We enter robots in road races and city shows, and build our own field machines.
For next season we need an untethered running robot of human shape, with two legs, two arms and a head, steered by remote control.

1. Quantity: 50 a year.
2. Running: 8 km/h on asphalt for one hour on a charge, at a mean draw of 500 W.
3. Size: no taller than 1.45 m, and no wider than 650 mm with its arms hanging.
4. Mass: 40 kg, for lifting by two people.
5. Landing: one foot takes 1,200 N, three times the weight.
6. Arms: they swing as a runner's do, and raise a hand above the head to wave. Each hand carries 1 kg, which we hang there ourselves.
7. Battery: our 48 V, 650 Wh pack, 160 x 134 x 82 mm and 3.1 kg, with an XT90 socket on top. It is changed at the roadside without tools, and can also be charged in place through its GX12 socket.
8. Stop: a button on the robot and one on the remote must each cut motor power.
9. Handling: it hangs from our gantry by two slings at up to 45 degrees, which must also catch a fall at 3 g.
10. Weather: outdoors, on wet roads, with splashes.
11. Wear: worn soles are replaced on site with hand tools.
12. Dress: the head wears our wig, made for a round head of 132 mm. The organisers' tracker (66 x 36 mm) and timing tag (80 x 22 mm) stick to the chest.
13. Workshop: we are a machine shop with a few fitters. There is no money for injection tools or casting dies.
14. Cost: a premium product. Reliability comes first, but bought parts should be of common kinds.

The designer's answer:

**What a landing asks of the leg**

The 1,200 N landing sizes the legs. A runner's foot lands near the centre line, and the hips stand 125 mm to each side of it, so hip roll needs 1,200 x 0.125 = 150 N m. With thigh and shin of 272 and 305 mm and the knee bent 55 degrees, the knee lies 133 mm off the line from hip to ankle: 159 N m. Hip pitch, hip roll and knee therefore share one drive of 165 N m peak and 55 N m lasting. Standing on one leg takes 400 x 0.125 = 50 N m of hip roll.

**One kind of joint in four diameters**

Twenty-one axes give a waist that turns, six axes a leg and four an arm. Each of their 21 drives is a hollow module: frameless motor, two-stage planetary set, crossed roller bearing, two encoders and its own board. At 65 kPa in the air gap the large motor gives 65,000 x 2π x 0.037² x 0.013 x 25 x 0.92 = 167 N m. With a ratio of 9 it would give only 60.

One size throughout would simplify stock, but large drives in the arms would add 6.6 kg of bought insides. So there are bodies of 106, 98, 68 and 54 mm. The thigh yaw and ankle drives are longer builds of the second and third, and borrow most of their rear parts.

**Hips only as wide as their drives**

The two pitch drives lie back to back, each 57 mm long, with 2 mm between them. Tilting them by 15 degrees would push their rear edges about 11 mm past the middle, so the axes stay level. Outside each flange come the hip bracket and the roll drive, which set the 125 mm.

Hip roll and knee each have a 6805 bearing opposite the drive, between removable pieces set by 5 mm dowels. The thigh yaw has no second bearing, so its 50 x 80 x 13 roller bearing takes all the leg's bending.

A knee drive placed higher and working through a link would lighten the swing. Below the yaw drive's ring it could rise only 61 mm, which gains little and puts a link into the landing path. The drive sits in the knee.

**An ankle moved from the shin**

A single 106 mm drive on the ankle axis would hang 53 mm down, while the foot plate's top is only 38 mm below that axis. Instead two 68 mm drives lie across the shin, one above the other. Back to back they would make it at least 110 mm wide; as it is, the frame round them is 56.

Each gives 58 N m on a 40 mm crank, so 1,450 N in its link when the two stand square. Two links on 42 mm heel levers give 2 x 1,450 x 0.042 = 122 N m of pitch. Moving oppositely, 43 mm to each side, they give 125 N m of roll. Pitch and roll share this torque and stroke. A full landing must also fall within 100 mm ahead of the ankle, and the controller has to place the foot so.

The ankle turns on a case-hardened steel cross in sealed needle bearings. The 7 mm foot plate lies sunk in a foam sole with 25 mm of foam beneath it.

**Shoulders inside the width limit**

The shoulder pitch drives sit inside the torso frame. Outside it, each would move its arm out by 47 mm, making the robot 658 mm wide instead of 564.

An arm held straight out needs 1 x 9.81 x 0.51 = 5.0 N m for the load. Its own weight, about 2.5 kg centred near 0.2 m, adds 4.9. The drive's lasting torque is 10 N m and its peak 30. The hands are fixed and half closed, since the load is hung on them.

**A box round the battery**

A torso milled from one block would start from 296 x 110 x 323 mm, or 28 kg of aluminium. Two 3 mm laser-cut plates, a milled base and top, shoulder plates and 8 mm side trusses form a closed box instead. The pack slides into a bay from behind. Two quarter-turn latches hold its door, and a rubber plug in the door covers the charging socket.

**Making fifty**

Most loaded pieces are 7075 aluminium, turned or milled and mostly anodised; the torso frame, thigh rings, arm sleeves and lighter drive parts are 6061. Round pieces are turned first, then milled for keys and holes. Body shells and hands are sintered PA12, because the missing tool budget rules out moulding them. Most shell walls are 2 to 3 mm, with screw bosses grown in. Only the soles need moulds, simple two-part ones for pressed foam.

Motors, gear sets, bearings, encoders' magnets, computer, radio, latches and screws are bought. The gear sets are the tightest purchase: contact stress in the ankle drive's output stage is estimated at 1,380 MPa against a limit of 1,500, and needs a test.

**Leads through moving joints**

Five fused branches carry 48 V and a CAN pair from drive to drive. A leg draws 19 A at rated work, waist with hip pitch 14 A and an arm 8 A. One leg plus the waist branch makes 33 A, within the 40 A main fuse. All axes at rated work would draw 68 A, so the design relies on the legs taking turns and the arms working lightly.

Leads that twist pass through the hollow shafts, in fine-stranded PTFE wire tied beyond the joint. The thigh feed bends to an estimated radius of 9 mm where 12 is usual. It is the first lead to inspect. Before release its way through the thigh must be widened, or a flexing test must show that it lasts at 9 mm.

A contactor feeds the motors. The stop button, the radio's stop relay and the brake resistor's thermal cut-out lie in its coil circuit.

**Building and servicing**

Drives are built and tried on the bench. Both rotor bearings are pressed onto the bare shaft before it enters the housing, so no press force crosses the balls. The waist and pelvis come first, then hips, thighs and shins, then the torso frame, arms and covers. A worn sole comes off with its foot plate by four M5 screws, and a fresh pair goes on.

**Check against the brief**

- Tooling: met, with no injection tools or dies.
- Quantity: not shown. The machining and fitting hours for 50 a year have to be worked out against the shop's.
- 8 km/h: to be tested. A 0.66 m leg needs about 3.4 rad/s in stance; the hip drives reach 15.
- One hour: 500 of 650 Wh on paper; to be tested on the road.
- Size: met, 1,306 mm tall with the wig and 564 mm wide.
- Mass: missed. The pieces add up to an estimated 42.9 kg. Three times that weight is 1,263 N, which takes hip roll to 158 N m, and a knee bent 55 degrees to 168, just over its 165. At that weight the knee may bend no more than 54 degrees in a landing, and the load must fall within 96 mm ahead of the ankle. Both limits use up the drives' calculated peak torque, which must be measured on the bench. Milled frames, drive housings and shells must together lose at least 2.9 kg where their stress is low. Where that is, and whether it yields enough, has to be worked out, and it costs milling time.
- Landing: the torques suffice within the knee and foot limits above, and while the load passes within 130 mm of the hip pitch axis (165 / 1,263). Structure to be tested: estimates are 210 MPa at the hip yoke's root, against about 250 endured, and 198 MPa in the foot plate's toe.
- Arms: the running swing, from -15 to 55 degrees at the shoulder, lies within its 150 each way; at full pace it is to be tested. Waving is met, with the hand 140 mm above the wig's crown. Holding 1 kg at full stretch uses all the lasting torque; to be tested warm.
- Battery: met, no tools, and charging in place.
- Stop: met. There are no brakes, so the robot collapses and needs its slings or a handler. The drive boards lose their own supply too, and must still short the motors' windings, so that the joints yield slowly. What holds the short closed without that supply has to be worked out. Tests must show that the short outlasts the fall and spares the gears at running speed, whether a handler can then steady the robot and how far the crowd must stand back. The model that follows lacks this circuit, the change under mass and the spreader bar under slings; these and the thigh feed's tight bend hold up its release.
- Slings: met on paper once the spreader bar below is added; a 3 g catch is to be tested with a dead weight. Slings that lead outward at 45 degrees would pull across the rings of DIN 580 eye bolts, at an estimated 200 MPa in a 3 g fall, and these are not rated for that direction. The lifting points therefore swivel. Each carries 421 / (2 x cos 45°) = 298 N at rest and 1,263 / (2 x cos 45°) = 893 N in the fall, within its rated 300 kg, or 2,943 N, from any side. The same pull tilts the torso's top. One M4 screw at each corner would leave that to the top's 9 mm bars, at an estimated 70 MPa of shear against about 140 endured. Two stand there as a reserve, 32 mm apart, and take up to about 570 N each. Slings that lead inward at 45 degrees would run into the head. Each robot therefore needs a spreader bar of 25 x 2 mm steel tube, 400 mm long, which is not in the model yet and must be added. The robot hangs from its ends by two 300 mm slings, which lean outward by 20 degrees and pass clear of the head, and the gantry's slings may lead inward above it.
- Splashes: to be tested. Exposed drives have foam seals, but pelvis, shins and vents are open, so steady rain is excluded. Whether the races and shows allow that is still to be asked of the buyer.
- Soles: met, hex keys only.
- Dress: met, with a 132 mm head and two flat lands on the chest.
- Common parts: open. Screws, ball and needle bearings are standard, but motors, gear sets, roller bearings and encoder magnets have the sizes of their class, not of one catalogue. Suppliers have to be found, and the drives fitted to what they stock.
- Cost: not costed.

design.py (build123d, millimetres) builds the pieces and their assembly, and ends with product, the parts list, where each made piece names the folder of its shop programs. Its other words: bodies: what moves as one, the first standing still; joins: how the copies of a body hold; joints: a tree, each at 0 in the pose drawn; loops: pins that close a linkage; couples: gears, screws, belts and cables; order: each copy with the way it comes from, and how far; show: about six seconds of the product at work; yearly: how many are made in a year; spec: the ratings, loads, sizes and flows of such a product; drives: what moves each axis; tools: tool points with their payload; balances: it walks, flies, swims or balances; harnesses: wires and cables with their ends, holds and runs, cut to length. Part 1 of 4:

FILE: design.py
"""Running humanoid robot with 21 axes. Link frames: X to the robot's left, Y to its back, Z up, origin on the link's joint."""
import math
from bisect import bisect
from collections import defaultdict
from dataclasses import dataclass, replace
from functools import cache
from itertools import accumulate

from build123d import *


# ---------------------------------------------------------------- skeleton
HIP_X, ROLL_DROP, THIGH, SHIN, ANKLE_HEIGHT = 125, 15, 272, 305, 70
SHOULDER_X, SHOULDER_Z, UPPER_ARM, FOREARM = 235, 342, 250, 190
HEADING, LEAN, WAIST_ANGLE = -90, 4, -3
STRIDE = {  # degrees from standing straight: left, right
    "hip pitch": (-32, -14), "hip roll": (-6, 12), "thigh yaw": (3, 12), "knee": (54, 82),
    "shoulder pitch": (42, 28), "shoulder roll": (10, 12), "arm yaw": (3, -5), "elbow": (-111, -118)}
SWING_ANKLE = 15
RANGE = {
    "waist": (-60, 60), "hip pitch": (-100, 40), "hip roll": (-20, 45), "thigh yaw": (-45, 45), "knee": (0, 123),
    "ankle pitch": (-40, 40), "ankle roll": (-20, 20), "upper crank": (-60, 60), "lower crank": (-60, 60),  # pitch and roll share the cranks' stroke
    "shoulder pitch": (-150, 150), "shoulder roll": (-10, 120), "arm yaw": (-90, 90), "elbow": (-120, 0)}

# ---------------------------------------------------------------- fits and fasteners
SLIP, BOND, SEAM, SKIN = 0.04, 0.06, 0.3, 2.4
JOURNAL_PRESS, RING_PLAY = 0.005, 0.02  # a ball bearing is tight on its k5 journal only; all other rings are bonded, or float
PITCH = {2: 0.4, 2.5: 0.45, 3: 0.5, 4: 0.7, 5: 0.8, 6: 1, 8: 1.25}
CLEARANCE = {2: 2.4, 2.5: 2.9, 2.9: 3.4, 3: 3.4, 4: 4.5, 5: 5.5, 6: 6.6, 8: 9}
CAP, SUNK, BUTTON, GRUB, TAPPING = "ISO4762", "ISO10642", "ISO7380", "ISO4026", "TAPPING"
SCREW_NAME = {CAP: "Cap screw", SUNK: "Countersunk screw", BUTTON: "Button screw", GRUB: "Set screw", TAPPING: "Tapping screw"}
CAP_HEAD = {2: 3.8, 2.5: 4.5, 3: 5.5, 4: 7, 5: 8.5, 6: 10, 8: 13}
X, Y, Z = Vector(1, 0, 0), Vector(0, 1, 0), Vector(0, 0, 1)
CUT, KEEP = Mode.SUBTRACT, Mode.INTERSECT


def side(x):
    """The plane across X: sketches are in (y, z) and extrude toward +X."""
    return Plane.YZ.offset(x)


def front(y):
    """The plane across Y: sketches are in (x, z) and extrude toward -Y."""
    return Plane.XZ.offset(-y)


def level(z):
    return Plane.XY.offset(z)


def aim(origin, z, y=None):
    """The place at origin whose z axis, and y axis if given, point these ways."""
    return (Plane(origin, z_dir=z) if y is None else Plane(origin, x_dir=Vector(y).cross(Vector(z)), z_dir=z)).location


def polar(radius, degrees):
    return radius * math.cos(math.radians(degrees)), radius * math.sin(math.radians(degrees))


def circle_of(diameter, count, start=0):
    return [polar(diameter / 2, start + 360 * k / count) for k in range(count)]


def outline(*corners):
    """A face through corners (u, v) or (u, v, radius)."""
    points, stops = [Vector(c[0], c[1]) for c in corners], []
    for k, (here, corner) in enumerate(zip(points, corners)):
        back, on = (points[k - 1] - here).normalized(), (points[(k + 1) % len(points)] - here).normalized()
        radius, half = corner[2] if len(corner) > 2 else 0, math.radians(back.get_angle(on)) / 2
        reach = radius / math.tan(half)
        stops.append((here + back * reach, here + (back + on).normalized() * (radius / math.sin(half) - radius), here + on * reach) if radius else (here,))
    edges = []
    for stop, following in zip(stops, stops[1:] + stops[:1]):
        if len(stop) == 3:
            edges.append(Edge.make_three_point_arc(*stop))
        if (stop[-1] - following[0]).length > 1e-6:
            edges.append(Edge.make_line(stop[-1], following[0]))
    face = Face(Wire(edges))
    return face if face.normal_at().Z > 0 else -face


def both_sides(*corners):
    """The corners of one half, and their mirror images about u = 0."""
    return [*corners, *[(-c[0], *c[1:]) for c in reversed(corners)]]


def oblong(u0, u1, v0, v1, radius=0):
    return outline((u0, v0, radius), (u1, v0, radius), (u1, v1, radius), (u0, v1, radius))


def pad(plane, face, amount, mode=Mode.ADD):
    """Extrudes one outline in the part being built."""
    with BuildSketch(plane) as sketch:
        add(face)
    extrude(sketch.sketch, amount, dir=plane.z_dir, mode=mode)


def rounds(plane, diameter, amount, centres=((0, 0),), mode=Mode.ADD):
    """Round bosses, or with CUT plain holes, in the part being built."""
    with BuildSketch(plane) as sketch:
        with Locations(*centres):
            Circle(diameter / 2)
    extrude(sketch.sketch, amount, dir=plane.z_dir, mode=mode)


def spun(profile):
    """The solid of a closed profile of (diameter, z) about Z."""
    return Solid.revolve(Face(Wire.make_polygon([(d / 2, 0, z) for d, z in profile])), 360, Axis.Z)


def turned(profile):
    """Revolves a closed profile of (diameter, z) in the part being built."""
    with BuildSketch(Plane.XZ) as sketch:
        add(outline(*[(d / 2, z) for d, z in profile]))
    revolve(sketch.sketch, Axis.Z)


def chamfered(*corners):
    """A profile of (diameter, z) from corners that may carry a chamfer as a third number."""
    profile = []
    for k, (d, z, *size) in enumerate(corners):
        for other in (corners[k - 1], corners[(k + 1) % len(corners)]) if size else ():
            share = size[0] / math.hypot((other[0] - d) / 2, other[1] - z)
            profile.append((d + (other[0] - d) * share, z + (other[1] - z) * share))
        profile += [] if size else [(d, z)]
    return profile


def sleeve(bore, outside, z0, z1):
    return [(bore, z0), (outside, z0), (outside, z1), (bore, z1)]


def mirrored(part):
    with BuildPart() as other:
        mirror(part, about=Plane.YZ)
    return other.part


@dataclass(frozen=True)
class Screws:
    """Like screws. Each seat is the place of a head, z pointing out; grip is the way from there to the tapped piece."""
    kind: str
    d: float
    length: float
    grip: float
    seats: tuple

    @property
    def head(self):
        return {CAP: CAP_HEAD.get(self.d), SUNK: 2.24 * self.d, BUTTON: 1.9 * self.d, TAPPING: 5.5, GRUB: self.d}[self.kind]

    @property
    def size(self):
        return f"{'' if self.kind == TAPPING else 'M'}{self.d:g}x{self.length:g}"

    def at(self, *places):
        return replace(self, seats=tuple(place * seat for place in places for seat in self.seats))

    def opposite(self):
        """The same screws on the robot's other side."""
        flip = lambda v: (-v.X, v.Y, v.Z)
        return replace(self, seats=tuple(aim(flip(seat.position), flip(Plane(seat).z_dir)) for seat in self.seats))

    def cut(self, profile):
        add([spun(profile).moved(seat) for seat in self.seats], mode=CUT)

    def clear(self, well=0, wider=0):
        """Clearance holes with their countersinks, and counterbores that rise by well. wider: more room, in large printed pieces."""
        hole, bore = CLEARANCE[self.d] + wider, math.ceil(self.head * 2 + 0.9) / 2 + wider
        mouth = [(hole, (hole - self.head) / 2), (self.head, 0)] if self.kind == SUNK else [(hole, 0)]
        self.cut([(0, -self.grip - 0.01), (hole, -self.grip - 0.01), *mouth, *([(bore, 0), (bore, well)] if well else []), (0, well)])

    def tap(self, through=0):
        """Tapped holes: through that thickness, or blind with room for the tap's lead. Tapping screws get a pilot hole."""
        if self.kind == TAPPING:
            return self.cut(sleeve(0, 0.8 * self.d, -self.length - 1, 0.01 - self.grip))
        if through:
            return self.cut(sleeve(0, self.d, -self.grip - through, 0.01 - self.grip))
        pitch = PITCH[self.d]
        thread, core = -self.length - 1.5 * pitch, self.d - pitch
        self.cut([(0, thread - 2 * pitch), (core, thread - 2 * pitch), (core, thread), (self.d, thread), (self.d, 0.01 - self.grip), (0, 0.01 - self.grip)])

    def posts(self, diameter, rise):
        """Solids for the bosses of a cover: from the tapped piece up past the heads."""
        return [spun(sleeve(0, diameter, -self.grip, rise)).moved(seat) for seat in self.seats]


def screws(kind, d, length, grip, way, points):
    return Screws(kind, d, length, grip, tuple(aim(point, way) for point in points))


def radial_screws(kind, d, length, grip, diameter, z, angles):
    return Screws(kind, d, length, grip, tuple(aim((*polar(diameter / 2, a), z), (*polar(1, a), 0)) for a in angles))


HERE, ABOUT_TURN = Location(), Rot(0, 0, 180)


def make_screw(kind, d, length):
    head = Screws(kind, d, length, 0, ()).head
    top = {CAP: d, SUNK: 0, BUTTON: 0.55 * d, TAPPING: 2.4, GRUB: 0}[kind]
    crown = {CAP: [(d, 0), (head, 0), (head, 0.9 * d), (head - 0.2 * d, top)], SUNK: [(d, (d - head) / 2), (head, 0)], GRUB: [(d, 0)]}
    dome = [(d, 0), (head, 0), (head, 0.2 * top), (0.8 * head, 0.7 * top), (0.45 * head, top)]
    with BuildPart() as screw:
        turned([(0, -length), (d, -length), *crown.get(kind, dome), (0, top)])
        with BuildSketch(level(top)):
            RegularPolygon((0.4 if kind == CAP else 0.28) * d, 6, major_radius=False)
        extrude(amount=-0.4 * d, mode=CUT)
    return screw.part


TIE_MOUNT, TIE_FLOOR = (9.5, 15, 6), 2.4


def tie_screws(places, length=6):
    return screws(SUNK, 3, length, TIE_FLOOR, Z, [(0, 0, TIE_FLOOR)]).at(*places)


def make_tie_mount():
    """A saddle for a cable tie; the lead lies along Y."""
    width, length, height = TIE_MOUNT
    with BuildPart() as mount:
        pad(side(-width / 2), outline(*both_sides((length / 2, 0), (length / 2, 1.5), (5, height))), width)
        pad(side(-width / 2), oblong(-2.5, 2.5, TIE_FLOOR, height - 1.5), width, CUT)
        tie_screws([HERE]).clear(well=height)
    return mount.part


DOWEL_D, DOWEL_LENGTH, DOWEL_DEPTH = 5, 14, 9
DOWEL_SLIP = DOWEL_D + 0.02


def make_dowel():
    with BuildPart() as dowel:
        turned(chamfered((0, 0), (DOWEL_D, 0, 0.5), (DOWEL_D, DOWEL_LENGTH, 0.5), (0, DOWEL_LENGTH)))
    return dowel.part


def cut_bore(place, diameter, depth, lead_in=0.4):
    """A bore with a lead-in, from place down its z axis."""
    add(spun([(0, 0), (diameter + 2 * lead_in, 0), (diameter, -lead_in), (diameter, -depth), (0, -depth)]).moved(place), mode=CUT)


def cut_dowel_seats(places):
    """In the piece that the dowels are pressed into. Each place lies in the joint's face, z pointing out."""
    for place in places:
        cut_bore(place, DOWEL_D, DOWEL_DEPTH + 0.5)
        rounds(Plane(place), DOWEL_D - 0.2, -DOWEL_DEPTH - 2, mode=CUT)


def cut_dowel_holes(places, thickness):
    """In the piece that slips over them."""
    for place in places:
        cut_bore(place * Rot(180, 0, 0), DOWEL_SLIP, thickness, 0.3)


PORT_D, PORT_LIP, PORT_DEPTH = 22, (25, 1), 4.5  # a finger's way to a socket, shut by a flush rubber plug


def cut_port(place):
    rounds(Plane(place), PORT_D, -PORT_DEPTH, mode=CUT)
    rounds(Plane(place), PORT_LIP[0] + 2 * SEAM, -PORT_LIP[1], mode=CUT)


def make_blanking_plug():
    lip, thick = PORT_LIP
    with BuildPart() as plug:
        turned(chamfered((0, 0), (lip, 0), (lip, -thick), (PORT_D + SEAM, -thick), (PORT_D + SEAM, -4, 0.6), (PORT_D - 4, -4), (PORT_D - 4, -1.5), (0, -1.5)))
    return plug.part


def raceway(diameter, width):
    return [(diameter, 0), (diameter, width / 2 - 0.7), (diameter + 1.4, width / 2), (diameter, width / 2 + 0.7), (diameter, width)]


def make_inner_ring(bore, outside, width):
    with BuildPart() as ring:
        turned([(bore, 0), *raceway((bore + outside) / 2 - 0.6, width), (bore, width)])
    return ring.part


def make_outer_ring(bore, outside, width):
    with BuildPart() as ring:
        turned([(outside, 0), *raceway((bore + outside) / 2 - 0.4, width), (outside, width)])
    return ring.part


# ---------------------------------------------------------------- lofted skins
def section(z, x0, x1, y0, y1, n):
    """The closed outline at height z. n: 2 an ellipse, 3 full, 6 nearly square."""
    power = lambda v: math.copysign(abs(v) ** (2 / n), v)
    turns = [math.radians(37 + k / 2) for k in range(721)]
    fine = [Vector((x0 + x1 + (x1 - x0) * power(math.cos(t))) / 2, (y0 + y1 + (y1 - y0) * power(math.sin(t))) / 2, z) for t in turns]
    run = [0, *accumulate((b - a).length for a, b in zip(fine, fine[1:]))]
    spots = [(bisect(run, s := run[-1] * k / 24) - 1, s) for k in range(24)]
    points = [fine[i] + (fine[i + 1] - fine[i]) * ((s - run[i]) / (run[i + 1] - run[i])) for i, s in spots]
    return Wire([Edge.make_spline(points, periodic=True, parameters=list(range(25)))])


def even(rows, count=18):
    """Rows at even steps, on curves that pass through the given ones and never overshoot them."""
    steps = [math.hypot(b[0] - a[0], max(abs(v - u) for u, v in zip(a[1:5], b[1:5]))) for a, b in zip(rows, rows[1:])]
    rates = [[(v - u) / h for u, v in zip(a, b)] for a, b, h in zip(rows, rows[1:], steps)]
    slopes = [rates[0], *([2 * p * q / (p + q) if p * q > 0 else 0 for p, q in zip(a, b)] for a, b in zip(rates, rates[1:])), rates[-1]]
    for i in range(count):
        s, k = i * sum(steps) / (count - 1), 0
        while k < len(steps) - 1 and s > steps[k]:
            s, k = s - steps[k], k + 1
        t, h = s / steps[k], steps[k]
        yield [(1 + 2 * t) * (1 - t) ** 2 * a + t * (1 - t) ** 2 * h * p + t * t * (3 - 2 * t) * b + t * t * (t - 1) * h * q
               for a, b, p, q in zip(rows[k], rows[k + 1], slopes[k], slopes[k + 1])]


@cache
def skin(rows, wall=0.0, closed_top=False):
    """A smooth solid through rising rows (z, x0, x1, y0, y1, n); with wall, the room inside it, which runs past its open ends."""
    if wall:
        near = [(rows[max(k - 1, 0)], rows[min(k + 1, len(rows) - 1)]) for k in range(len(rows))]
        rows = [[r[0], *(r[i] + wall * math.hypot(1, (b[i] - a[i]) / (b[0] - a[0])) * (1 if i % 2 else -1) for i in range(1, 5)), r[5]] for r, (a, b) in zip(rows, near)]
        rows[0][0] -= 0.2
        rows[-1][0] += -wall if closed_top else 0.2
    return Solid.make_loft([section(*row) for row in even(rows)])


def strand(points, diameter, across):
    """A round strand along a smooth line that bends about across: a finger, a lock of hair."""
    path = Edge.make_spline([Vector(p) for p in points])
    planes = [Plane(path @ (k / 8), x_dir=(path % (k / 8)).cross(across), z_dir=path % (k / 8)) for k in range(9)]
    return Solid.make_loft([Wire.make_circle(diameter / 2, plane) for plane in planes])


# ---------------------------------------------------------------- drives
PILOT, WINDING, WEB, BOARD, BOARD_GAP, AIR_GAP = 1, 2, 1.5, 1.6, 2.8, 0.4
NIP = 0.15  # the housing stands back from its plate by more than the output bearing's width may lack, so the plate clamps the outer ring first
LUG_D, LUG_REACH, LUG_LENGTH = 8, 1.2, 4  # key the ring gear and the stator to the housing
DOG_WIDTH, DOG_DEPTH = 4, 2  # key the sun gear to the rotor shaft
SHIELD_PRESS, PIN_HOLE = 0.03, 3  # the rear shield is clocked by the insulating collars of the stator's pins, and is drawn off by its tapped posts
WAVE_GAP, WAVE_FREE, WAVE_STRIP, WAVE_LENGTH = 0.6, 0.9, 0.2, 15  # a wave washer preloads the rotor bearings; the rear outer ring floats
NONIUS_D, NONIUS_TRACKS, NONIUS_FACE = 30, (18.9, 26.1), 1.5  # the rotor's encoder disc: its 31 and 32 pole pairs have no field beyond the board
SPIGOT, BUSH_LIP, BUSH_PRESS = 2.5, 1, 0.08
SEAL_WIDTH = 2.5  # foam collars between board and cover, round the sockets
FIN_PITCH, FIN_GROOVE, FIN_DEPTH = 4, 2, 0.8


@dataclass(frozen=True)
class Socket:
    """A Micro-Fit bus socket on a drive's board: upright, or lying with its mouth outward."""
    angle: float
    radius: float
    ways: int
    upright: bool = False
    centre = property(lambda s: polar(s.radius, s.angle))
    surface_mounted = property(lambda s: not s.upright and s.radius - 5 < NONIUS_D / 2)  # no tail or peg comes through the board over the encoder disc

    def window(self, more=0):
        """Its opening in the cover, grown by more."""
        half = 1.5 * self.ways + 3 + more
        near, far = (self.radius - 5, self.radius + 4.5) if self.upright else (self.radius - 6.5, 100)
        return oblong(near - more, far + more, -half, half, 2.2 + more).rotate(Axis.Z, self.angle)


@dataclass(frozen=True)
class Drive:
    """A hollow-shaft joint module. Its mounting face is z = 0, its output looks to +z and its first socket to +y."""
    name: str
    d: float
    length: float
    plate: float  # thickness of the plate that carries it and clamps its output bearing
    roller: tuple  # crossed roller bearing: bore, outside, width
    ball: tuple  # rotor bearings, 67 series
    gear: tuple  # ring gear: pitch diameter, outside, width
    module: float
    planets: tuple  # how many, in the first stage and in the output stage
    first_face: float  # width of the first stage's planets; the output stage has the rest of the ring
    ratio: float
    motor: tuple  # stator: bore, outside, stack
    tube: tuple  # cable tube: bore, outside
    mount: tuple  # thread, circle, count
    output: tuple  # thread, circle, pin
    cover_thread: float
    sockets: tuple
    amps: float  # drawn from the bus at rated work
    rated: float
    peak: float
    grams: tuple  # stator, magnet ring, ring gear, carrier, sun, output bearing
    sealed: bool = False  # its cover faces the weather
    neck: float = 0  # a tube that carries no lead is turned down to this where it passes the suns
    kin: object = None  # the size from which it takes all parts but its own
    own: tuple = ()

    press = property(lambda s: 0.08 if s.d > 80 else 0.06)  # of ring gear and front shield, in the warmed housing
    seal_thick = property(lambda s: 8 if s.d > 80 else 6.5)  # squeezed by 30%
    race = property(lambda s: (s.roller[0] + s.roller[1]) / 2)
    face = property(lambda s: s.plate + 1)
    roller_back = property(lambda s: PILOT - s.roller[2])
    gear_front = property(lambda s: s.roller_back - 1.5)
    gear_back = property(lambda s: s.gear_front - s.gear[2])
    iron_front = property(lambda s: s.gear_back - WEB - 0.5 - WINDING)
    iron_back = property(lambda s: s.iron_front - s.motor[2])
    shield_front = property(lambda s: s.iron_back - WINDING - 0.5)
    shield_back = property(lambda s: s.shield_front - WEB)
    back = property(lambda s: s.shield_back - PILOT)
    board_z = property(lambda s: s.shield_back - BOARD_GAP)
    front_seat = property(lambda s: s.motor[1] - 1.5)
    rear_seat = property(lambda s: s.motor[1] + 1)
    board_d = property(lambda s: s.motor[1] - 2)
    board_bore = property(lambda s: s.output_magnet_d + 0.4)  # the board lifts off over magnet and bush
    board_posts = property(lambda s: circle_of(s.motor[0] - 6, 4, 45) if s.d > 80 else circle_of(s.board_d - 7, 2, 45))
    rear_ball = property(lambda s: s.shield_back + 0.9 + WAVE_GAP)
    magnet_back = property(lambda s: s.board_z - BOARD - 2.5)
    spigot_d = property(lambda s: s.tube[1] + 2)  # of the output flange in its link, and of the tube's bush in the cover
    output_magnet_d = property(lambda s: s.tube[1] + 3)
    sun_d = property(lambda s: s.gear[0] / (math.sqrt(s.ratio) - 1))
    sun_stub = property(lambda s: s.tube[1] + (3 if s.d > 80 else 2.5))
    output_face = property(lambda s: s.gear[2] - 3 - s.first_face)
    sun_back = property(lambda s: s.gear_back - 11)
    tube_front_d = property(lambda s: s.neck or s.tube[1])
    hollow = property(lambda s: s.tube_front_d + 0.5)
    hub_d = property(lambda s: s.motor[0] - (9 if s.d > 80 else 7))
    hub_back = property(lambda s: (s.iron_front + s.iron_back) / 2 - 2)
    pins = property(lambda s: circle_of(s.output[1], 3, 90))
    output_holes = property(lambda s: circle_of(s.output[1], 6))
    lugs = property(lambda s: circle_of(s.gear[1] + 2 * LUG_REACH - LUG_D, 4))
    stator_lug = property(lambda s: circle_of(s.motor[1] + 2 * LUG_REACH - LUG_D, 1))

    def source(self, part):
        """The size that this part is drawn for."""
        return self if self.kin is None or part in self.own else self.kin.source(part)

    @property
    def leads(self):
        """Where the three phase pins and the thermistor's two rise from the winding."""
        radius = (s := self).motor[0] / 4 + s.motor[1] / 4
        step = math.degrees(s.d / 12 / radius)
        return [polar(radius, k * step) for k in (-1, 0, 1)] + [polar(radius, k * step - 45) for k in (-0.3, 0.3)]

    @property
    def mount_screws(self):
        thread, circle, count = self.mount
        return screws(SUNK, thread, 2 * thread + 4, self.plate, Z, [(*p, self.plate) for p in circle_of(circle, count, 90 + 180 / count)])

    @property
    def cover_screws(self):
        return screws(CAP, self.cover_thread, 8, 3, -Z, [(*p, self.back - 3) for p in circle_of((self.d + self.rear_seat) / 2, 4, 45)])

    @property
    def board_screws(self):
        return screws(CAP, 2, 5, BOARD, -Z, [(*p, self.board_z - BOARD) for p in self.board_posts])

    def link_screws(self, kind, length, seat):
        """The six screws that draw a link, the flange and the bearing's inner ring onto the carrier."""
        return screws(kind, self.output[0], length, seat, Z, [(*p, self.face + seat) for p in self.output_holes])

    def cut_seat(self, place):
        """In the plate that carries the drive: the opening, the pilot for the outer ring and the screw holes."""
        add(spun([(0, -0.01), (self.roller[1] + 0.6, -0.01), (self.roller[1] + SLIP, 0.27), (self.roller[1] + SLIP, PILOT), (self.race + 2, PILOT),
                  (self.race + 2, self.plate), (0, self.plate)]).moved(place), mode=CUT)
        self.mount_screws.at(place).clear()

    def cut_hub(self, place, depth, pin_depth=0):
        """In the link on the output: the bore for the flange's spigot and the hole of the clocking pin."""
        plane = Plane(place).offset(self.face)
        rounds(plane, self.spigot_d + 0.1, depth, mode=CUT)
        rounds(plane, self.output[2] + 0.1, pin_depth or depth, self.pins[:1], CUT)


# Torques: 22 kPa lasting and 65 at peak in the air gap, times the ratio, at 92%.
LARGE = Drive("Large", 106, 57, 5, (60, 76, 8), (20, 27, 4), (76.8, 86, 16), 0.8, (3, 4), 4, 25, (74, 94, 13), (10, 12), (4, 96, 8), (6, 38, 4), 3,
              (Socket(90, 26, 8), Socket(270, 26, 8)), 5, 55, 165, (310, 85, 140, 455, 15, 90), sealed=True)
MEDIUM = Drive("Medium", 98, 57, 5, (50, 66, 8), (20, 27, 4), (70, 78, 13), 0.5, (3, 3), 5, 9, (66, 86, 16), (10, 12), (4, 88, 8), (5, 36, 4), 3,
               (Socket(90, 24, 8, True), Socket(180, 21, 8, True), Socket(270, 22, 4, True)), 4, 20, 60, (325, 92, 95, 270, 35, 80))
COMPACT = Drive("Compact", 68, 47, 4, (40, 51, 5), (15, 21, 4), (45.5, 52, 14), 0.5, (3, 3), 5.5, 20.25, (42, 58, 9), (7, 8), (3, 60, 6), (4, 26, 3), 2.5,
                (Socket(90, 17, 4), Socket(270, 18, 4, True)), 2.5, 10, 30, (105, 25, 52, 125, 7, 26), sealed=True)
SMALL = Drive("Small", 54, 43, 4, (30, 41, 5), (12, 18, 4), (35, 40, 12), 0.25, (3, 3), 3, 20.25, (32, 45, 8), (6, 7), (3, 47.5, 6), (3, 19, 2), 2,
              (Socket(90, 12.5, 4), Socket(270, 17, 4, True)), 1.5, 5.5, 17, (60, 16, 26, 65, 4, 21))
OUTPUT_END = ("housing", "output bearing", "output flange", "cable tube", "ring gear", "planet carrier", "sun gear")
YAW = replace(MEDIUM, name="Thigh yaw", length=62, roller=(50, 80, 13), grams=(325, 92, 95, 335, 35, 270), kin=MEDIUM, own=OUTPUT_END)  # its bearing alone takes the leg's bending
ANKLE = replace(COMPACT, name="Ankle", length=55, roller=(40, 56, 8), gear=(48, 53, 14), module=0.6, planets=(4, 4), first_face=3, ratio=25,
                motor=(42, 58, 14), tube=(3, COMPACT.tube[1]), neck=5, mount=(3, 62, 8), rated=19.5, peak=58,
                grams=(150, 38, 46, 175, 8, 65), kin=COMPACT, own=(*OUTPUT_END, "rotor shaft", "motor rotor", "motor stator"))
KNEE = replace(LARGE, name="Knee", sockets=LARGE.sockets[:1], kin=LARGE, own=("drive board", "drive cover"))  # these three end a branch: one socket only
LOWER_ANKLE = replace(ANKLE, name="Lower ankle", sockets=ANKLE.sockets[:1], kin=ANKLE, own=("drive board", "drive cover"))
ELBOW = replace(SMALL, name="Elbow", sockets=SMALL.sockets[:1], kin=SMALL, own=("drive board", "drive cover"))
DRIVES = (LARGE, MEDIUM, COMPACT, SMALL, YAW, ANKLE, KNEE, LOWER_ANKLE, ELBOW)
LEG_AMPS, WAIST_AMPS, ARM_AMPS = 2 * LARGE.amps + YAW.amps + 2 * ANKLE.amps, MEDIUM.amps + 2 * LARGE.amps, 2 * COMPACT.amps + 2 * SMALL.amps


def sizes_with(part):
    return [s for s in DRIVES if s.source(part) is s]


def fin_grooves(first, last):
    """The upper edges of the cooling grooves between two heights."""
    return [first - k * FIN_PITCH for k in range(int((first - last) / FIN_PITCH))]


def cut_fins(diameter, grooves):
    add([spun(sleeve(diameter - 2 * FIN_DEPTH, diameter + 2, z - FIN_GROOVE, z)) for z in grooves], mode=CUT)


def housing_profile(s):
    seat, lip = s.roller[1] + RING_PLAY, s.race + 2
    return chamfered((seat, -NIP, 0.3), (s.d, -NIP, 0.4), (s.d, s.back, 0.3), (s.rear_seat, s.back, 0.3), (s.rear_seat, s.shield_front), (s.motor[1], s.shield_front),
                     (s.motor[1], s.iron_front), (s.front_seat, s.iron_front, 0.3), (s.front_seat, s.gear_back), (s.gear[1], s.gear_back, 0.3),
                     (s.gear[1], s.gear_front), (lip, s.gear_front), (lip, s.roller_back), (seat, s.roller_back))


def make_housing(s):
    with BuildPart() as housing:
        turned(housing_profile(s))
        rounds(level(s.gear_back), LUG_D, LUG_LENGTH, s.lugs, CUT)
        rounds(level(s.back), LUG_D, s.iron_back + LUG_LENGTH - s.back, s.stator_lug, CUT)
        s.mount_screws.tap()
        s.cover_screws.tap()
    return housing.part


HOUSING_FINS = fin_grooves(-12, LARGE.back)


def make_finned_housing():
    with BuildPart() as housing:
        add(make_housing(LARGE))
        cut_fins(LARGE.d, HOUSING_FINS)
    return housing.part


def flange_profile(s):
    """The cable tube stops on a shoulder, behind a flared mouth."""
    pilot, seat, mouth, nose = s.roller[0] - SLIP, s.tube_front_d + BOND, s.neck - 1 if s.neck else s.tube[0], s.face + SPIGOT
    return chamfered((mouth, nose, 0.8), (s.spigot_d, nose, 0.3), (s.spigot_d, s.face), (s.race - 2, s.face, 0.3), (s.race - 2, PILOT), (pilot, PILOT), (pilot, -0.5, 0.3),
                     (seat, -0.5, 0.3), (seat, s.face - 1), (mouth, s.face - 1))


def make_output_flange(s):
    with BuildPart() as flange:
        turned(flange_profile(s))
        with Locations(level(s.face)):
            with Locations(*s.output_holes):
                Hole(CLEARANCE[s.output[0]] / 2)
            with Locations(*s.pins):
                Hole(s.output[2] / 2)
    return flange.part


def tube_ends(s):
    return BUSH_LIP - s.length, s.face - 1


def tube_profile(s):
    (bore, outside), (start, end), step = s.tube, tube_ends(s), s.sun_back - 1
    if not s.neck:
        return sleeve(bore, outside, start, end)
    return chamfered((bore, start), (outside, start), (outside, step, 0.5), (s.neck, step), (s.neck, end, 0.2), (bore, end))


def make_cable_tube(s):
    with BuildPart() as tube:
        turned(tube_profile(s))
    return tube.part


def bush_profile(s):
    seat, mouth, journal, collar = s.tube[1] - BUSH_PRESS, s.tube[0] - 0.2, s.spigot_d - 2 * SLIP - BUSH_PRESS, 1.8 - s.length  # the tube swells the journal by its press
    return chamfered((seat, s.magnet_back, 0.3), (s.output_magnet_d, s.magnet_back), (s.output_magnet_d, collar), (journal, collar), (journal, -s.length, 0.3),
                     (mouth, -s.length, 0.7), (mouth, BUSH_LIP - s.length), (seat, BUSH_LIP - s.length))


def make_tube_bush(s):
    """Sets the output magnet's height, carries the tube's end in the cover, and keeps the wires off its edge."""
    with BuildPart() as bush:
        turned(bush_profile(s))
    return bush.part


def front_shield_profile(s):
    z, seat, rim = s.gear_back, s.ball[1] + RING_PLAY, s.front_seat + s.press
    end, lip, hub = z - 1 - s.ball[2], s.ball[1] - 2, s.ball[1] + 4
    return chamfered((lip, z), (rim, z, 0.3), (rim, z - WEB), (hub, z - WEB), (hub, end), (seat, end, 0.3), (seat, z - 1), (lip, z - 1))


def make_front_shield(s):
    with BuildPart() as shield:
        turned(front_shield_profile(s))
    return shield.part


def rear_shield_profile(s, back):
    seat, rim, lip, hub = s.ball[1] + RING_PLAY, s.rear_seat + SHIELD_PRESS, s.ball[1] - 3, s.ball[1] + 4
    floor, end = s.rear_ball - WAVE_GAP, s.rear_ball + s.ball[2]
    return chamfered((lip, back), (rim, back), (rim, s.shield_front, 0.3), (hub, s.shield_front), (hub, end), (seat, end, 0.3), (seat, floor), (lip, floor))


def make_rear_shield(s):
    with BuildPart() as shield:
        turned(rear_shield_profile(s, s.shield_back))
        rounds(level(s.board_z), 4.4, BOARD_GAP, s.board_posts)
        rounds(level(s.shield_back), PIN_HOLE, WEB, s.leads, CUT)
        s.board_screws.tap(BOARD_GAP + WEB)
    return shield.part


def waves(outside):
    return round(math.pi * outside / WAVE_LENGTH)


def make_wave_washer(outside):
    low, step = (WAVE_GAP - WAVE_FREE) / 2, 180 / waves(outside)
    with BuildPart() as washer:
        turned(sleeve(outside - 2.8, outside - 0.8, low, low + WAVE_FREE))
        for k in range(2 * waves(outside)):
            pad(level(low + WAVE_STRIP * (k % 2)), outline((0, 0), polar(outside, step * k + 2), polar(outside, step * (k + 1) - 2)), WAVE_FREE - WAVE_STRIP, CUT)
    return washer.part


def rotor_shaft_profile(s):
    journal, collar, hub, nose = s.ball[0] + JOURNAL_PRESS, s.ball[0] + 2, s.hub_d - BOND, s.gear_back - 0.5
    ahead, behind, hub_front = s.gear_back - 1 - s.ball[2], s.rear_ball + s.ball[2], s.iron_front + s.iron_back - s.hub_back
    return chamfered((s.sun_stub, nose), (journal, nose, 0.3), (journal, ahead), (collar, ahead), (collar, hub_front), (hub, hub_front, 0.3),
                     (hub, s.hub_back, 0.3), (collar, s.hub_back), (collar, behind), (journal, behind), (journal, s.shield_back, 0.3), (s.sun_stub, s.shield_back))


def make_rotor_shaft(s):
    with BuildPart() as shaft:
        turned(rotor_shaft_profile(s))
        pad(level(s.gear_back - 0.5), oblong(-DOG_WIDTH / 2, DOG_WIDTH / 2, -s.ball[0], s.ball[0]), -DOG_DEPTH, CUT)
    return shaft.part


def cover_profile(s):
    room, spigot, floor = s.rear_seat - 2, s.rear_seat - 2 * SLIP, 1.5 - s.length
    return chamfered((room, s.shield_back - 0.1), (spigot, s.shield_back - 0.1, 0.3), (spigot, s.back), (s.d, s.back, 0.3), (s.d, -s.length, 0.8),
                     (s.spigot_d, -s.length), (s.spigot_d, floor), (room, floor))


def make_drive_cover(s):
    notch = s.cover_screws.head / 2 + 0.4
    with BuildPart() as cover:
        turned(cover_profile(s))
        for socket in s.sockets:
            pad(level(-s.length), socket.window(), 2 if socket.upright else s.length + s.board_z - 1, CUT)
        for angle in range(45, 360, 90):
            scallop = oblong((s.d + s.rear_seat) / 4 - notch, s.d, -notch, notch, notch).rotate(Axis.Z, angle)
            pad(level(-s.length), scallop, s.length + s.back - s.cover_screws.grip, CUT)
        replace(s.cover_screws, grip=s.cover_screws.grip + PILOT).clear()
    return cover.part


def seal_sketch(s, socket):
    with BuildSketch() as sketch:
        add(socket.window(SEAL_WIDTH))
        add(socket.window(), mode=CUT)
        Circle(s.rear_seat / 2 - 1, mode=KEEP)
    return sketch.sketch


def seal_plane(s):
    return level((0.2 if s.d > 80 else 0.4) - s.length)


def make_socket_seal(s, socket):
    """Drawn at its free thickness. Under a lying plug, a bead of silicone closes the board's edge."""
    with BuildPart() as seal:
        pad(seal_plane(s), seal_sketch(s, socket), s.seal_thick)
    return seal.part


def board_place(s):
    """The board lies with its parts toward the cover."""
    return Pos(0, 0, s.board_z) * Rot(0, 180, 0)


def on_board(points):
    return [(-x, y) for x, y in points]


def make_drive_board(s):
    with BuildPart() as board:
        with BuildSketch():
            Circle(s.board_d / 2)
            Circle(s.board_bore / 2, mode=CUT)
            with Locations(*on_board(s.board_posts)):
                Circle(1.1, mode=CUT)
            with Locations(*on_board(s.leads)):
                Circle(0.6, mode=CUT)
            for socket in s.sockets:  # pegs of the lying sockets
                if not (socket.upright or socket.surface_mounted):
                    with Locations(polar(socket.radius + 0.36, socket.angle)), GridLocations(3 * socket.ways - 7.3, 0, 2, 1):
                        Circle(1.5, mode=CUT)
        extrude(amount=BOARD)
    return board.part


def make_stator(s):
    bore, outside, stack = s.motor
    with BuildPart() as stator:
        rounds(level(s.iron_back), outside - BOND, stack)
        rounds(level(s.iron_back), LUG_D - SLIP, LUG_LENGTH - 0.2, s.stator_lug)
        rounds(level(s.iron_back), bore, stack, mode=CUT)
        turned(sleeve(bore + 2, outside - 3, s.iron_back - WINDING, s.iron_front + WINDING))
        rounds(level(s.iron_back - WINDING), PIN_HOLE - 0.1, s.board_z + 1 - s.iron_back + WINDING, s.leads)
        rounds(level(s.iron_back - WINDING), 1, s.board_z - BOARD - 0.8 - s.iron_back + WINDING, s.leads)
    return stator.part


def make_magnet_rotor(s):
    with BuildPart() as rotor:
        turned(sleeve(s.hub_d, s.motor[0] - 2 * AIR_GAP, s.iron_back, s.iron_front))
        turned(sleeve(s.hub_d - 2, s.hub_d + 1, s.hub_back - 1, s.hub_back))  # the yoke's rim seats on the shaft's disc
    return rotor.part


def make_ring_gear(s):
    with BuildPart() as ring:
        rounds(level(s.gear_back), s.gear[1] + s.press, s.gear[2])
        rounds(level(s.gear_back), LUG_D - SLIP, LUG_LENGTH - 0.2, s.lugs)
        rounds(level(s.gear_back), s.gear[0] + 0.4, s.gear[2], mode=CUT)
    return ring.part


def make_carrier(s):
    cheek, (first, output) = s.gear_front - 0.5, s.planets
    between = cheek - s.output_face - 0.5  # the first stage's carrier, which bears the second sun
    orbit, planet = (s.gear[0] + s.sun_d) / 2, (s.gear[0] - s.sun_d) / 2 - 0.4
    with BuildPart() as carrier:
        turned([(0, -0.7), (s.roller[0] - RING_PLAY, -0.7), (s.roller[0] - RING_PLAY, s.roller_back), (s.race - 2, s.roller_back), (s.race - 2, cheek), (0, cheek)])
        rounds(level(cheek), planet, between - cheek, circle_of(orbit, output, 45 if output == 4 else 90))
        rounds(level(cheek), s.sun_d - 0.4, between - cheek)
        rounds(level(between), s.gear[0] - 4, -1.5)
        rounds(level(between - 1.5), planet, -s.first_face, circle_of(orbit, first, 30))
        rounds(level(-0.7), s.output[2] + 0.02, s.face, s.pins)
        rounds(level(s.face - 0.7), s.output[2], 3, s.pins[:1])
        rounds(level(0), s.hollow, s.gear_back, mode=CUT)
        rounds(level(0), s.output[0], cheek + 0.1, s.output_holes, CUT)
    return carrier.part


def make_sun(s):
    top, stub = s.gear_back + s.first_face, s.sun_stub - RING_PLAY  # a bonded push fit, which leaves the journal over it at size
    with BuildPart() as sun:
        turned([(s.hollow, top), (s.sun_d, top), (s.sun_d, s.gear_back + 0.5), (s.ball[0] - 1, s.gear_back + 0.3), (s.ball[0] - 1, s.gear_back - 0.5),
                (stub, s.gear_back - 0.5), (stub, s.sun_back), (s.hollow, s.sun_back)])
        with BuildSketch(level(s.gear_back - 0.5)):
            Circle((s.ball[0] - 1.1) / 2)
            Rectangle(DOG_WIDTH - SLIP, s.ball[0], mode=KEEP)
            Circle(s.hollow / 2 + 0.5, mode=CUT)
        extrude(amount=0.2 - DOG_DEPTH)
    return sun.part


def make_rotor_encoder_disc(s):
    """Magnetic rubber on a steel hub that pilots in the rotor shaft."""
    z, pilot, collar = s.shield_back, s.sun_stub - RING_PLAY, s.ball[0] - 0.6
    with BuildPart() as disc:
        turned([(s.hollow, z + 3), (pilot, z + 3), (pilot, z), (collar, z), (collar, z - 0.5), (NONIUS_D, z - 0.5), (NONIUS_D, z - NONIUS_FACE), (s.hollow, z - NONIUS_FACE)])
    return disc.part


def make_output_encoder_magnet(s):
    with BuildPart() as magnet:
        turned(sleeve(s.tube[1] + BOND, s.output_magnet_d, s.magnet_back, s.magnet_back + 2))
    return magnet.part


# ---------------------------------------------------------------- pelvis; origin midway between the hips
PELVIS_HALF, PELVIS_DEPTH, PELVIS_TOP, NECK_D = 58, 65, 65, 62
CROSS_PLATE_Z = (-14, 34)
PITCH_DRIVE = aim((PELVIS_HALF, 0, 0), X, Y)
WAIST_DRIVE = aim((0, 0, 94), -Z, Y)
WAIST_FACE = WAIST_DRIVE.position.Z - MEDIUM.face
WAIST_SCREWS = MEDIUM.link_screws(CAP, 20, 7).at(WAIST_DRIVE)
PELVIS_OUT = PELVIS_HALF + LARGE.plate
PELVIS_TOP_SCREWS = screws(SUNK, 5, 14, LARGE.plate, X, [(PELVIS_OUT, y, PELVIS_TOP - 6.5) for y in (-34, 34)])
PELVIS_CROSS_SCREWS = screws(SUNK, 5, 14, LARGE.plate, X, [(PELVIS_OUT, way * (PELVIS_DEPTH - 6.5), z) for way in (-1, 1) for z in (-6, 27)])
HOLDER_D, HOLDER_HEIGHT, HOLDER_SLOT, HOLDER_MOUTH = 19, 14, (14, 3, 11), 6  # the slot takes a Micro-Fit 2 x 4 cable socket: width, floor, roof
PLUG_HOLDERS = [aim((way * 30, -PELVIS_DEPTH, 6), -Y, Z) for way in (1, -1)]
PELVIS_COVER_SCREWS = screws(BUTTON, 3, 8, 2, -Y, [(x, -PELVIS_DEPTH - 2, -9) for x in (-24, 24)])


def make_pelvis_top():
    under = PELVIS_TOP - 11
    with BuildPart() as top:
        pad(level(under), oblong(-PELVIS_HALF, PELVIS_HALF, -42, 42), PELVIS_TOP - under)
        rounds(level(PELVIS_TOP), NECK_D, WAIST_FACE - PELVIS_TOP)
        for way in (-1, 1):  # lugs for the gantry's straps
            pad(level(PELVIS_TOP), oblong(way * 46 - 10, way * 46 + 10, -36, -26, 2), 16)
        rounds(front(-26), 7, 10, [(x, PELVIS_TOP + 9) for x in (-46, 46)], CUT)
        MEDIUM.cut_hub(WAIST_DRIVE, WAIST_FACE - under, 4)
        pad(level(under), oblong(-8, 8, -8, 50, 8), 8, CUT)  # way for the lead
        WAIST_SCREWS.clear(well=30)
        PELVIS_TOP_SCREWS.at(HERE, ABOUT_TURN).tap()
    return top.part


def make_pelvis_side():
    with BuildPart() as plate:
        pad(side(PELVIS_HALF), outline(*both_sides((44, PELVIS_TOP, 6), (PELVIS_DEPTH, 36, 6), (PELVIS_DEPTH, -16, 10), (36, -55, 36))), LARGE.plate)
        LARGE.cut_seat(PITCH_DRIVE)
        PELVIS_TOP_SCREWS.clear()
        PELVIS_CROSS_SCREWS.clear()
    return plate.part


def make_pelvis_cross_plate():
    """The front one; the rear one is the same, turned about."""
    with BuildPart() as plate:
        pad(front(11 - PELVIS_DEPTH), oblong(-PELVIS_HALF, PELVIS_HALF, *CROSS_PLATE_Z), 11)
        pad(front(-PELVIS_DEPTH), [oblong(x0, x1, 16, 30, 3.5) for x0, x1 in ((-43, -15), (-11, 11), (15, 43))], -6, CUT)
        pad(front(-PELVIS_DEPTH), oblong(-12, 12, -11, 11, 3.5), -11, CUT)  # way for the plugs
        tie_screws(PLUG_HOLDERS, 8).tap(11)
        PELVIS_CROSS_SCREWS.at(HERE, ABOUT_TURN).tap()
        PELVIS_COVER_SCREWS.tap(11)
    return plate.part


def make_plug_holder():
    """A round boss that holds the socket of a hip pitch drive's lead, mouth down; the lead lies along Y."""
    width, floor, roof = HOLDER_SLOT
    with BuildPart() as holder:
        rounds(level(0), HOLDER_D, HOLDER_HEIGHT)
        fillet(holder.edges().sort_by(Axis.Z)[-1], 2.5)
        pad(front(HOLDER_D), oblong(-width / 2, width / 2, floor, roof), 2 * HOLDER_D, CUT)
        tie_screws([HERE]).clear(well=HOLDER_HEIGHT)
    return holder.part


def make_pelvis_cover():
    half, out = PELVIS_HALF - SEAM, PELVIS_DEPTH + 2
    with BuildPart() as cover:
        with BuildSketch(side(-half)):
            add(outline(*both_sides((out, -4), (out, -20, 12), (34, -58, 30))))
            add(outline(*both_sides((PELVIS_DEPTH, 0), (PELVIS_DEPTH, -19, 10), (33, -56, 28))), mode=CUT)
        extrude(amount=2 * half)
        pad(front(out), oblong(-13, 13, -12, 10, 3), 2 * out, CUT)
        PELVIS_COVER_SCREWS.at(HERE, ABOUT_TURN).clear()
    return cover.part


# ---------------------------------------------------------------- hip bracket; origin on the pitch axis, over the roll axis
SUPPORT, SUPPORT_FLOAT = (25, 37, 7), 0.6  # ball bearing 6805
SUPPORT_SEAT = SUPPORT[1] + RING_PLAY
HIP_HALF, HIP_RING_R = 41, 54
HIP_FACE = PELVIS_HALF + LARGE.face - HIP_X
HIP_OUT = HIP_HALF + LARGE.plate
ROLL_DRIVE = aim((0, -HIP_HALF, -ROLL_DROP), -Y, Z)
PITCH_OUTPUT = aim((PELVIS_HALF - HIP_X, 0, 0), X, Z)
CRADLE_R = LARGE.d / 2 + 0.4
PITCH_SCREWS = LARGE.link_screws(SUNK, 20, 7).at(PITCH_OUTPUT)
HIP_PLATE_HOLES = ((-54, 26), (-41, 28), (-55, -43))
HIP_FRONT_SCREWS = screws(BUTTON, 5, 14, LARGE.plate, -Y, [(x, -HIP_OUT, z) for x, z in HIP_PLATE_HOLES])
HIP_REAR_SCREWS = screws(BUTTON, 5, 14, LARGE.plate, Y, [(x, HIP_OUT, z) for x, z in HIP_PLATE_HOLES])
HIP_DOWELS = {way: [aim((x, way * HIP_HALF, z), Y * way) for x, z in ((-50, 18), (-55.5, -34.5))] for way in (-1, 1)}  # take the roll torque, and line up the two bearings
HIP_TIE = aim((-44, 0, 34), Z, Y)
HIP_SUPPORT = aim((0, HIP_OUT + 1.5, -ROLL_DROP), Y)
BARREL_PROFILE = chamfered((100, -LARGE.length - 0.2), (LARGE.d, -LARGE.length - 0.2, 0.3), (LARGE.d, -2 * HIP_HALF, 0.3), (100, -2 * HIP_HALF, 0.3))
BARREL_FINS = fin_grooves(-LARGE.length - 3, -2 * HIP_HALF)
BARREL_NOTCH = (30, 18)  # width and depth of a finger's way to each of the roll drive's plugs
HIP_BROW = (38, 32, 102, 2.5)  # the raised arc on the front plate: inner radius, two bearings, height


def add_journal(place):
    """The stub for a support bearing that stands at place, with its shoulder."""
    journal, end = SUPPORT[0] + JOURNAL_PRESS, SUPPORT[2] - 0.5
    add(spun(chamfered((16, -1.5), (29, -1.5), (29, 0), (journal, 0), (journal, end, 0.4), (16, end))).moved(place))


def cut_support_seat(place):
    """The blind seat in which a support bearing's outer ring floats: the drive's own bearing locates the joint."""
    cut_bore(place * Pos(0, 0, -0.5) * Rot(180, 0, 0), SUPPORT_SEAT, 0.5 + SUPPORT[2] + SUPPORT_FLOAT)

def make_hip_bracket():
    with BuildPart() as bracket:
        with BuildSketch(front(HIP_HALF)):
            add(outline((HIP_FACE, -50, 2), (-43, -50), (-43, -40), (-31, 20), (-31, 34, 2), (HIP_FACE, 34, 2)))
            with Locations((0, -ROLL_DROP)):
                Circle(CRADLE_R, mode=CUT)
        extrude(amount=2 * HIP_HALF)
        rounds(side(HIP_FACE + PITCH_SCREWS.grip), 54, 30, mode=CUT)
        LARGE.cut_hub(PITCH_OUTPUT, PITCH_SCREWS.grip)
        PITCH_SCREWS.clear()
        HIP_FRONT_SCREWS.tap()
        HIP_REAR_SCREWS.tap()
        cut_dowel_seats(HIP_DOWELS[-1] + HIP_DOWELS[1])
        tie_screws([HIP_TIE]).tap(8)
    return bracket.part


def hip_plate_sketch(y):
    with BuildSketch(front(y)) as sketch:
        with Locations((0, -ROLL_DROP)):
            Circle(HIP_RING_R)
        add(outline((HIP_FACE, -50, 5), (-24, -60), (-18, 34), (HIP_FACE, 34, 5)))
        fillet([v for v in sketch.vertices() if -45 < v.X < -15], 8)
    return sketch.sketch


def make_left_hip_front_plate():
    inner, first, last, height = HIP_BROW
    with BuildPart() as plate:
        extrude(hip_plate_sketch(-HIP_HALF), LARGE.plate)
        pad(front(-HIP_OUT), oblong(38, 52, 1 - ROLL_DROP, 10 - ROLL_DROP, 2), 5)  # stop beyond the roll range
        with BuildSketch(front(-HIP_OUT)), Locations((0, -ROLL_DROP)):
            Circle(HIP_RING_R)
            Circle(inner, mode=CUT)
            add(outline((0, 0), polar(2 * HIP_RING_R, first), polar(2 * HIP_RING_R, last)), mode=KEEP)
        extrude(amount=height)
        LARGE.cut_seat(ROLL_DRIVE)
        LARGE.mount_screws.at(ROLL_DRIVE).cut(sleeve(0, 10, 0, height))
        HIP_FRONT_SCREWS.clear()
        cut_dowel_holes(HIP_DOWELS[-1], LARGE.plate)
    return plate.part


def make_left_hip_rear_plate():
    centre = [(0, -ROLL_DROP)]
    with BuildPart() as plate:
        extrude(hip_plate_sketch(HIP_OUT), LARGE.plate)
        rounds(front(HIP_HALF), BARREL_PROFILE[0][0] - BOND, 3, centre)
        rounds(front(HIP_HALF + 1), 94, 4, centre, CUT)
        add_journal(HIP_SUPPORT)
        HIP_REAR_SCREWS.clear()
        cut_dowel_holes(HIP_DOWELS[1], LARGE.plate)
    return plate.part


def make_hip_barrel():
    width, depth = BARREL_NOTCH
    with BuildPart() as barrel:
        turned(BARREL_PROFILE)
        cut_fins(LARGE.d, BARREL_FINS)
        pad(front(LARGE.d), oblong(-width / 2, width / 2, -LARGE.length - depth, 0, 6), 2 * LARGE.d, CUT)
    return barrel.part


# ---------------------------------------------------------------- hip yoke and thigh; origin on the roll axis
HUB_R, CHEEK, YOKE_HALF, DRUM_D, RING_D = 27, 9, 41, 116, 122
YOKE_IN = HIP_HALF + LARGE.face
YOKE_OUT = YOKE_IN + CHEEK
YAW_DRIVE = aim((0, 0, -81), Z, Y)
YOKE_UNDER = YAW_DRIVE.position.Z + YAW.face
YOKE_FLOOR = YOKE_UNDER + 8
YOKE_ROOT = 10  # the fillet round the foot of the front cheek, which hands the roll torque to the floor
ROLL_OUTPUT = Pos(0, 0, ROLL_DROP) * ROLL_DRIVE
ROLL_SCREWS = LARGE.link_screws(BUTTON, 20, 7).at(ROLL_OUTPUT)
YAW_SCREWS = YAW.link_screws(BUTTON, 20, YOKE_FLOOR - YOKE_UNDER).at(YAW_DRIVE)
# Two dowels set each piece that carries a second bearing in line with the drive; its screws have flat-seated heads and only clamp it.
YOKE_CHEEK_SCREWS = screws(BUTTON, 5, 20, CHEEK + 1, Y, [(x, YOKE_OUT + 1, YOKE_UNDER + 8) for x in (-11, 0, 11)])
YOKE_DOWELS = [aim((x, YOKE_IN, YOKE_UNDER + 8), Y) for x in (-20, 20)]
HIP_CAP_SCREWS = screws(BUTTON, 3, 8, 2, Y, [(x, YOKE_OUT + 3, -52) for x in (-17, 17)])
YOKE_SLITS = ((0, -23, 7, 90), (-12, -44.5, 15, -32), (12, -44.5, 15, 32))  # x, z, length, slant
YOKE_TIE = aim((-33, 14, YOKE_FLOOR), Z, Y)
DRUM_TOP, RING_TOP, RING_UNDER, RING_FLOOR = YOKE_UNDER - 1, -121, -158, 5
DRUM_SPIGOT, DRUM_WALL, DRUM_UNDER = 115, 4.5, RING_UNDER + RING_FLOOR  # the drum reaches down to the ring's floor
DRUM_BORE, RING_WALL = DRUM_SPIGOT - 2 * DRUM_WALL, (RING_D - DRUM_SPIGOT) / 2
DRUM_PROFILE = chamfered((YAW.race + 2, DRUM_TOP), (DRUM_D, DRUM_TOP, 2), (DRUM_D, RING_TOP + SEAM), (DRUM_SPIGOT - SLIP, RING_TOP + SEAM), (DRUM_SPIGOT - SLIP, DRUM_UNDER, 0.6),
                         (DRUM_BORE, DRUM_UNDER), (DRUM_BORE, DRUM_TOP - YAW.plate), (YAW.roller[1] + SLIP, DRUM_TOP - YAW.plate, 0.3),
                         (YAW.roller[1] + SLIP, DRUM_TOP - YAW.plate + PILOT), (YAW.race + 2, DRUM_TOP - YAW.plate + PILOT))
RING_PROFILE = chamfered((DRUM_SPIGOT, RING_TOP, 0.4), (RING_D, RING_TOP, 0.8), (RING_D, RING_UNDER, 1), (60, RING_UNDER, 0.5), (60, DRUM_UNDER, 0.5), (DRUM_SPIGOT, DRUM_UNDER))
DRUM_GROOVES, RING_GROOVES = [DRUM_TOP - 9], [-138]
DRUM_SCREWS = radial_screws(SUNK, 4, 8, RING_WALL - 0.1, RING_D - 0.2, -129, range(0, 360, 45))
KNEE_DRIVE = aim((30, 0, -THIGH), X, Z)
THIGH_OUT = KNEE_DRIVE.position.X + LARGE.plate
THIGH_IN = KNEE_DRIVE.position.X - LARGE.length - 0.5
KNEE_R, KNEE_CHEEK = 54, 4.5
KNEE_IN, KNEE_TOP = THIGH_IN - KNEE_CHEEK, KNEE_R - THIGH
THIGH_SCREWS = screws(CAP, 5, 14, RING_FLOOR, Z, [(x, y, RING_UNDER + RING_FLOOR) for x in (-8, 9, 26) for y in (-36, 36)])
KNEE_CHEEK_SCREWS = screws(BUTTON, 4, 12, KNEE_CHEEK, -X, [(KNEE_IN, way * y, z) for way in (-1, 1) for y, z in ((36, RING_UNDER - 5.5), (25, KNEE_TOP + 6))])
KNEE_DOWELS = [aim((THIGH_IN, y, RING_UNDER - 14), -X) for y in (-36, 36)]
KNEE_PORT = aim((KNEE_IN, 0, 38 - THIGH), -X)
THIGH_COVER_SCREWS = screws(TAPPING, 2.9, 13, RING_FLOOR, Z, [(x, -48, RING_UNDER + RING_FLOOR) for x in (-14, 14)])
CABLE_BOX_SCREWS = screws(BUTTON, 3, 6, 2, -X, [(KNEE_IN - 2, y, -194) for y in (-21, 21)])
KNEE_TIE = aim((KNEE_IN, 0, -191), -X, Z)
KNEE_SUPPORT = aim((KNEE_IN - 1.5, 0, -THIGH), -X)


def yoke_cheek_outline():
    return outline(*both_sides((HUB_R, HUB_R, HUB_R), (HUB_R, YOKE_UNDER)))


def make_hip_yoke():
    with BuildPart() as yoke:
        pad(level(YOKE_UNDER), oblong(-YOKE_HALF, YOKE_HALF, -YOKE_OUT, YOKE_IN), YOKE_FLOOR - YOKE_UNDER)
        pad(front(-YOKE_IN), yoke_cheek_outline(), CHEEK)
        fillet([edge for edge in yoke.edges().filter_by_position(Axis.Z, YOKE_FLOOR, YOKE_FLOOR) if abs(edge.center().X) < HUB_R + 1 and edge.center().Y < 0], YOKE_ROOT)
        with BuildSketch(level(YOKE_UNDER)) as floor:
            Circle(DRUM_D / 2 - 4)
            Rectangle(2 * YOKE_HALF, 2 * YOKE_IN, mode=KEEP)
            add(oblong(-HUB_R, HUB_R, -YOKE_OUT, 0))
            fillet([v for v in floor.vertices() if -YOKE_OUT < v.Y < -HUB_R], 10.5)
        extrude(amount=HUB_R + 1 - YOKE_UNDER, mode=KEEP)
        pad(level(YOKE_FLOOR), oblong(-26, 26, YOKE_IN - 16, YOKE_IN, 2), 6)
        with BuildSketch(front(-YOKE_OUT)):
            add(oblong(-21, 21, -68, -58, 2.5))
        extrude(amount=-5, mode=CUT)
        with BuildSketch(front(-YOKE_OUT)):
            for way in (-1, 1):
                add(outline((way * 2, -28, 2.2), (way * 21, -28, 2.2), (way * 21, -42, 2.2), (way * 2, -54, 2.2)))
        extrude(amount=-1.5, mode=CUT)
        with BuildSketch(front(-YOKE_OUT)):
            for x, z, length, slant in YOKE_SLITS:
                with Locations((x, z)):
                    SlotOverall(length, 4.4, rotation=slant)
        extrude(amount=-3.5, mode=CUT)
        LARGE.cut_hub(ROLL_OUTPUT, CHEEK)
        YAW.cut_hub(YAW_DRIVE, YOKE_FLOOR - YOKE_UNDER)
        ROLL_SCREWS.clear(well=3)
        YAW_SCREWS.clear()
        YOKE_CHEEK_SCREWS.tap()
        cut_dowel_seats(YOKE_DOWELS)
        tie_screws([YOKE_TIE]).tap(YOKE_FLOOR - YOKE_UNDER)
        tie_screws([Pos(-2 * YOKE_TIE.position.X, 0, 0) * YOKE_TIE]).tap(YOKE_FLOOR - YOKE_UNDER)  # for the right leg
    return yoke.part


def make_yoke_cheek():
    with BuildPart() as cheek:
        pad(front(YOKE_OUT + 1), yoke_cheek_outline(), CHEEK + 1)
        pad(front(YOKE_OUT + 1), oblong(-18, 18, -44, -26, 5), CHEEK + 1, CUT)
        cut_support_seat(Pos(0, 0, ROLL_DROP) * HIP_SUPPORT)
        YOKE_CHEEK_SCREWS.clear()
        cut_dowel_holes(YOKE_DOWELS, CHEEK + 1)
        HIP_CAP_SCREWS.tap(CHEEK + 1)
    return cheek.part


def make_hip_cap():
    back, tail = YOKE_OUT + 16, RING_D / 2 + 2
    with BuildPart() as cap:
        rounds(front(back), 98, back - YOKE_IN - 1)
        fillet(cap.edges().sort_by(Axis.Y)[-1], 6)
        pad(front(tail + 3), outline(*both_sides((36, -20), (36, -128, 6))), 3)
        pad(front(tail), oblong(-36, 36, YOKE_UNDER + 1, -20), tail - YOKE_IN - 1)
        rounds(front(back - 3), 92, back, mode=CUT)
        pad(front(tail), oblong(-33, 33, YOKE_UNDER, -20), tail, CUT)
        add(HIP_CAP_SCREWS.posts(10, tail - YOKE_OUT - 2))
        HIP_CAP_SCREWS.clear(well=20)
    return cap.part


def make_thigh_drum():
    with BuildPart() as drum:
        turned(DRUM_PROFILE)
        cut_fins(DRUM_D, DRUM_GROOVES)
        YAW.mount_screws.at(YAW_DRIVE).clear()
        DRUM_SCREWS.tap(DRUM_WALL + 0.5)
    return drum.part


def make_thigh_ring():
    with BuildPart() as ring:
        turned(RING_PROFILE)
        cut_fins(RING_D, RING_GROOVES)
        THIGH_SCREWS.clear()
        THIGH_COVER_SCREWS.at(HERE, ABOUT_TURN).clear()
        hole, head = CLEARANCE[DRUM_SCREWS.d], DRUM_SCREWS.head
        DRUM_SCREWS.cut([(0, -RING_WALL - 0.2), (hole, -RING_WALL - 0.2), (hole, (hole - head) / 2), (head + 1, 0.5), (0, 0.5)])
    return ring.part


def thigh_sketch(x):
    """The thigh from the side: waisted above the knee, so that the calf can fold against it."""
    with BuildSketch(side(x)) as sketch:
        add(outline(*both_sides((42, RING_UNDER), (42, -181, 20), (29, KNEE_TOP - 2, 8.5), (29, -THIGH))))
        with Locations((0, -THIGH)):
            Circle(KNEE_R)
        fillet([v for v in sketch.vertices() if 4 < KNEE_TOP - v.Y < 14], 8.5)
    return sketch.sketch


def make_thigh_frame():
    web = KNEE_DRIVE.position.X
    with BuildPart() as frame:
        extrude(thigh_sketch(THIGH_IN), THIGH_OUT - THIGH_IN)
        with BuildSketch(side(THIGH_IN)):
            add(outline(*both_sides((30.5, RING_UNDER + 1), (30.5, -175), (37, -182, 8.5), (31, -200, 8.5), (19, KNEE_TOP + 11), (19, KNEE_TOP), (60, KNEE_TOP), (60, -340))))
        extrude(amount=web - THIGH_IN, mode=CUT)
        LARGE.cut_seat(KNEE_DRIVE)
        THIGH_SCREWS.tap()
        KNEE_CHEEK_SCREWS.tap()
        cut_dowel_seats(KNEE_DOWELS)
    return frame.part


def make_knee_cheek():
    with BuildPart() as cheek:
        extrude(thigh_sketch(KNEE_IN), KNEE_CHEEK)
        pad(side(KNEE_IN), oblong(-24, 24, -183, -162, 6), KNEE_CHEEK, CUT)  # way for the ankle lead
        add_journal(KNEE_SUPPORT)
        cut_port(KNEE_PORT)
        KNEE_CHEEK_SCREWS.clear()
        cut_dowel_holes(KNEE_DOWELS, KNEE_CHEEK)
        CABLE_BOX_SCREWS.tap(KNEE_CHEEK)
        tie_screws([KNEE_TIE]).tap(KNEE_CHEEK)
    return cheek.part


def make_left_thigh_cover():
    with BuildPart() as cover:
        turned([(0, RING_UNDER), (RING_D - 3, RING_UNDER), (RING_D - 7, KNEE_TOP), (RING_D - 2, 10 - THIGH), (0, 10 - THIGH)])
        pad(front(-30), outline((KNEE_IN - 5, RING_UNDER), (KNEE_IN, -208), (KNEE_IN, -254), (THIGH_OUT, -254), (THIGH_OUT, -208), (THIGH_OUT + 5, RING_UNDER)), 40, KEEP)
        with BuildSketch(side(-50)):
            add(outline(*both_sides((42 + SEAM, RING_UNDER + 1), (42 + SEAM, -182), (29.5, KNEE_TOP - 3), (34, KNEE_TOP - 14))))
            with Locations((0, -THIGH)):
                Circle(KNEE_R + SEAM)
        extrude(amount=100, mode=CUT)
        pad(front(0), oblong(-19, 25, -THIGH, KNEE_TOP, 1.5), 70, CUT)  # slot over the knee barrel
        pad(level(-172), outline((-24, 0), (-24, -47), (0, -54, 30), (27, -47), (27, 0)), -100, CUT)
        THIGH_COVER_SCREWS.tap()
    return cover.part
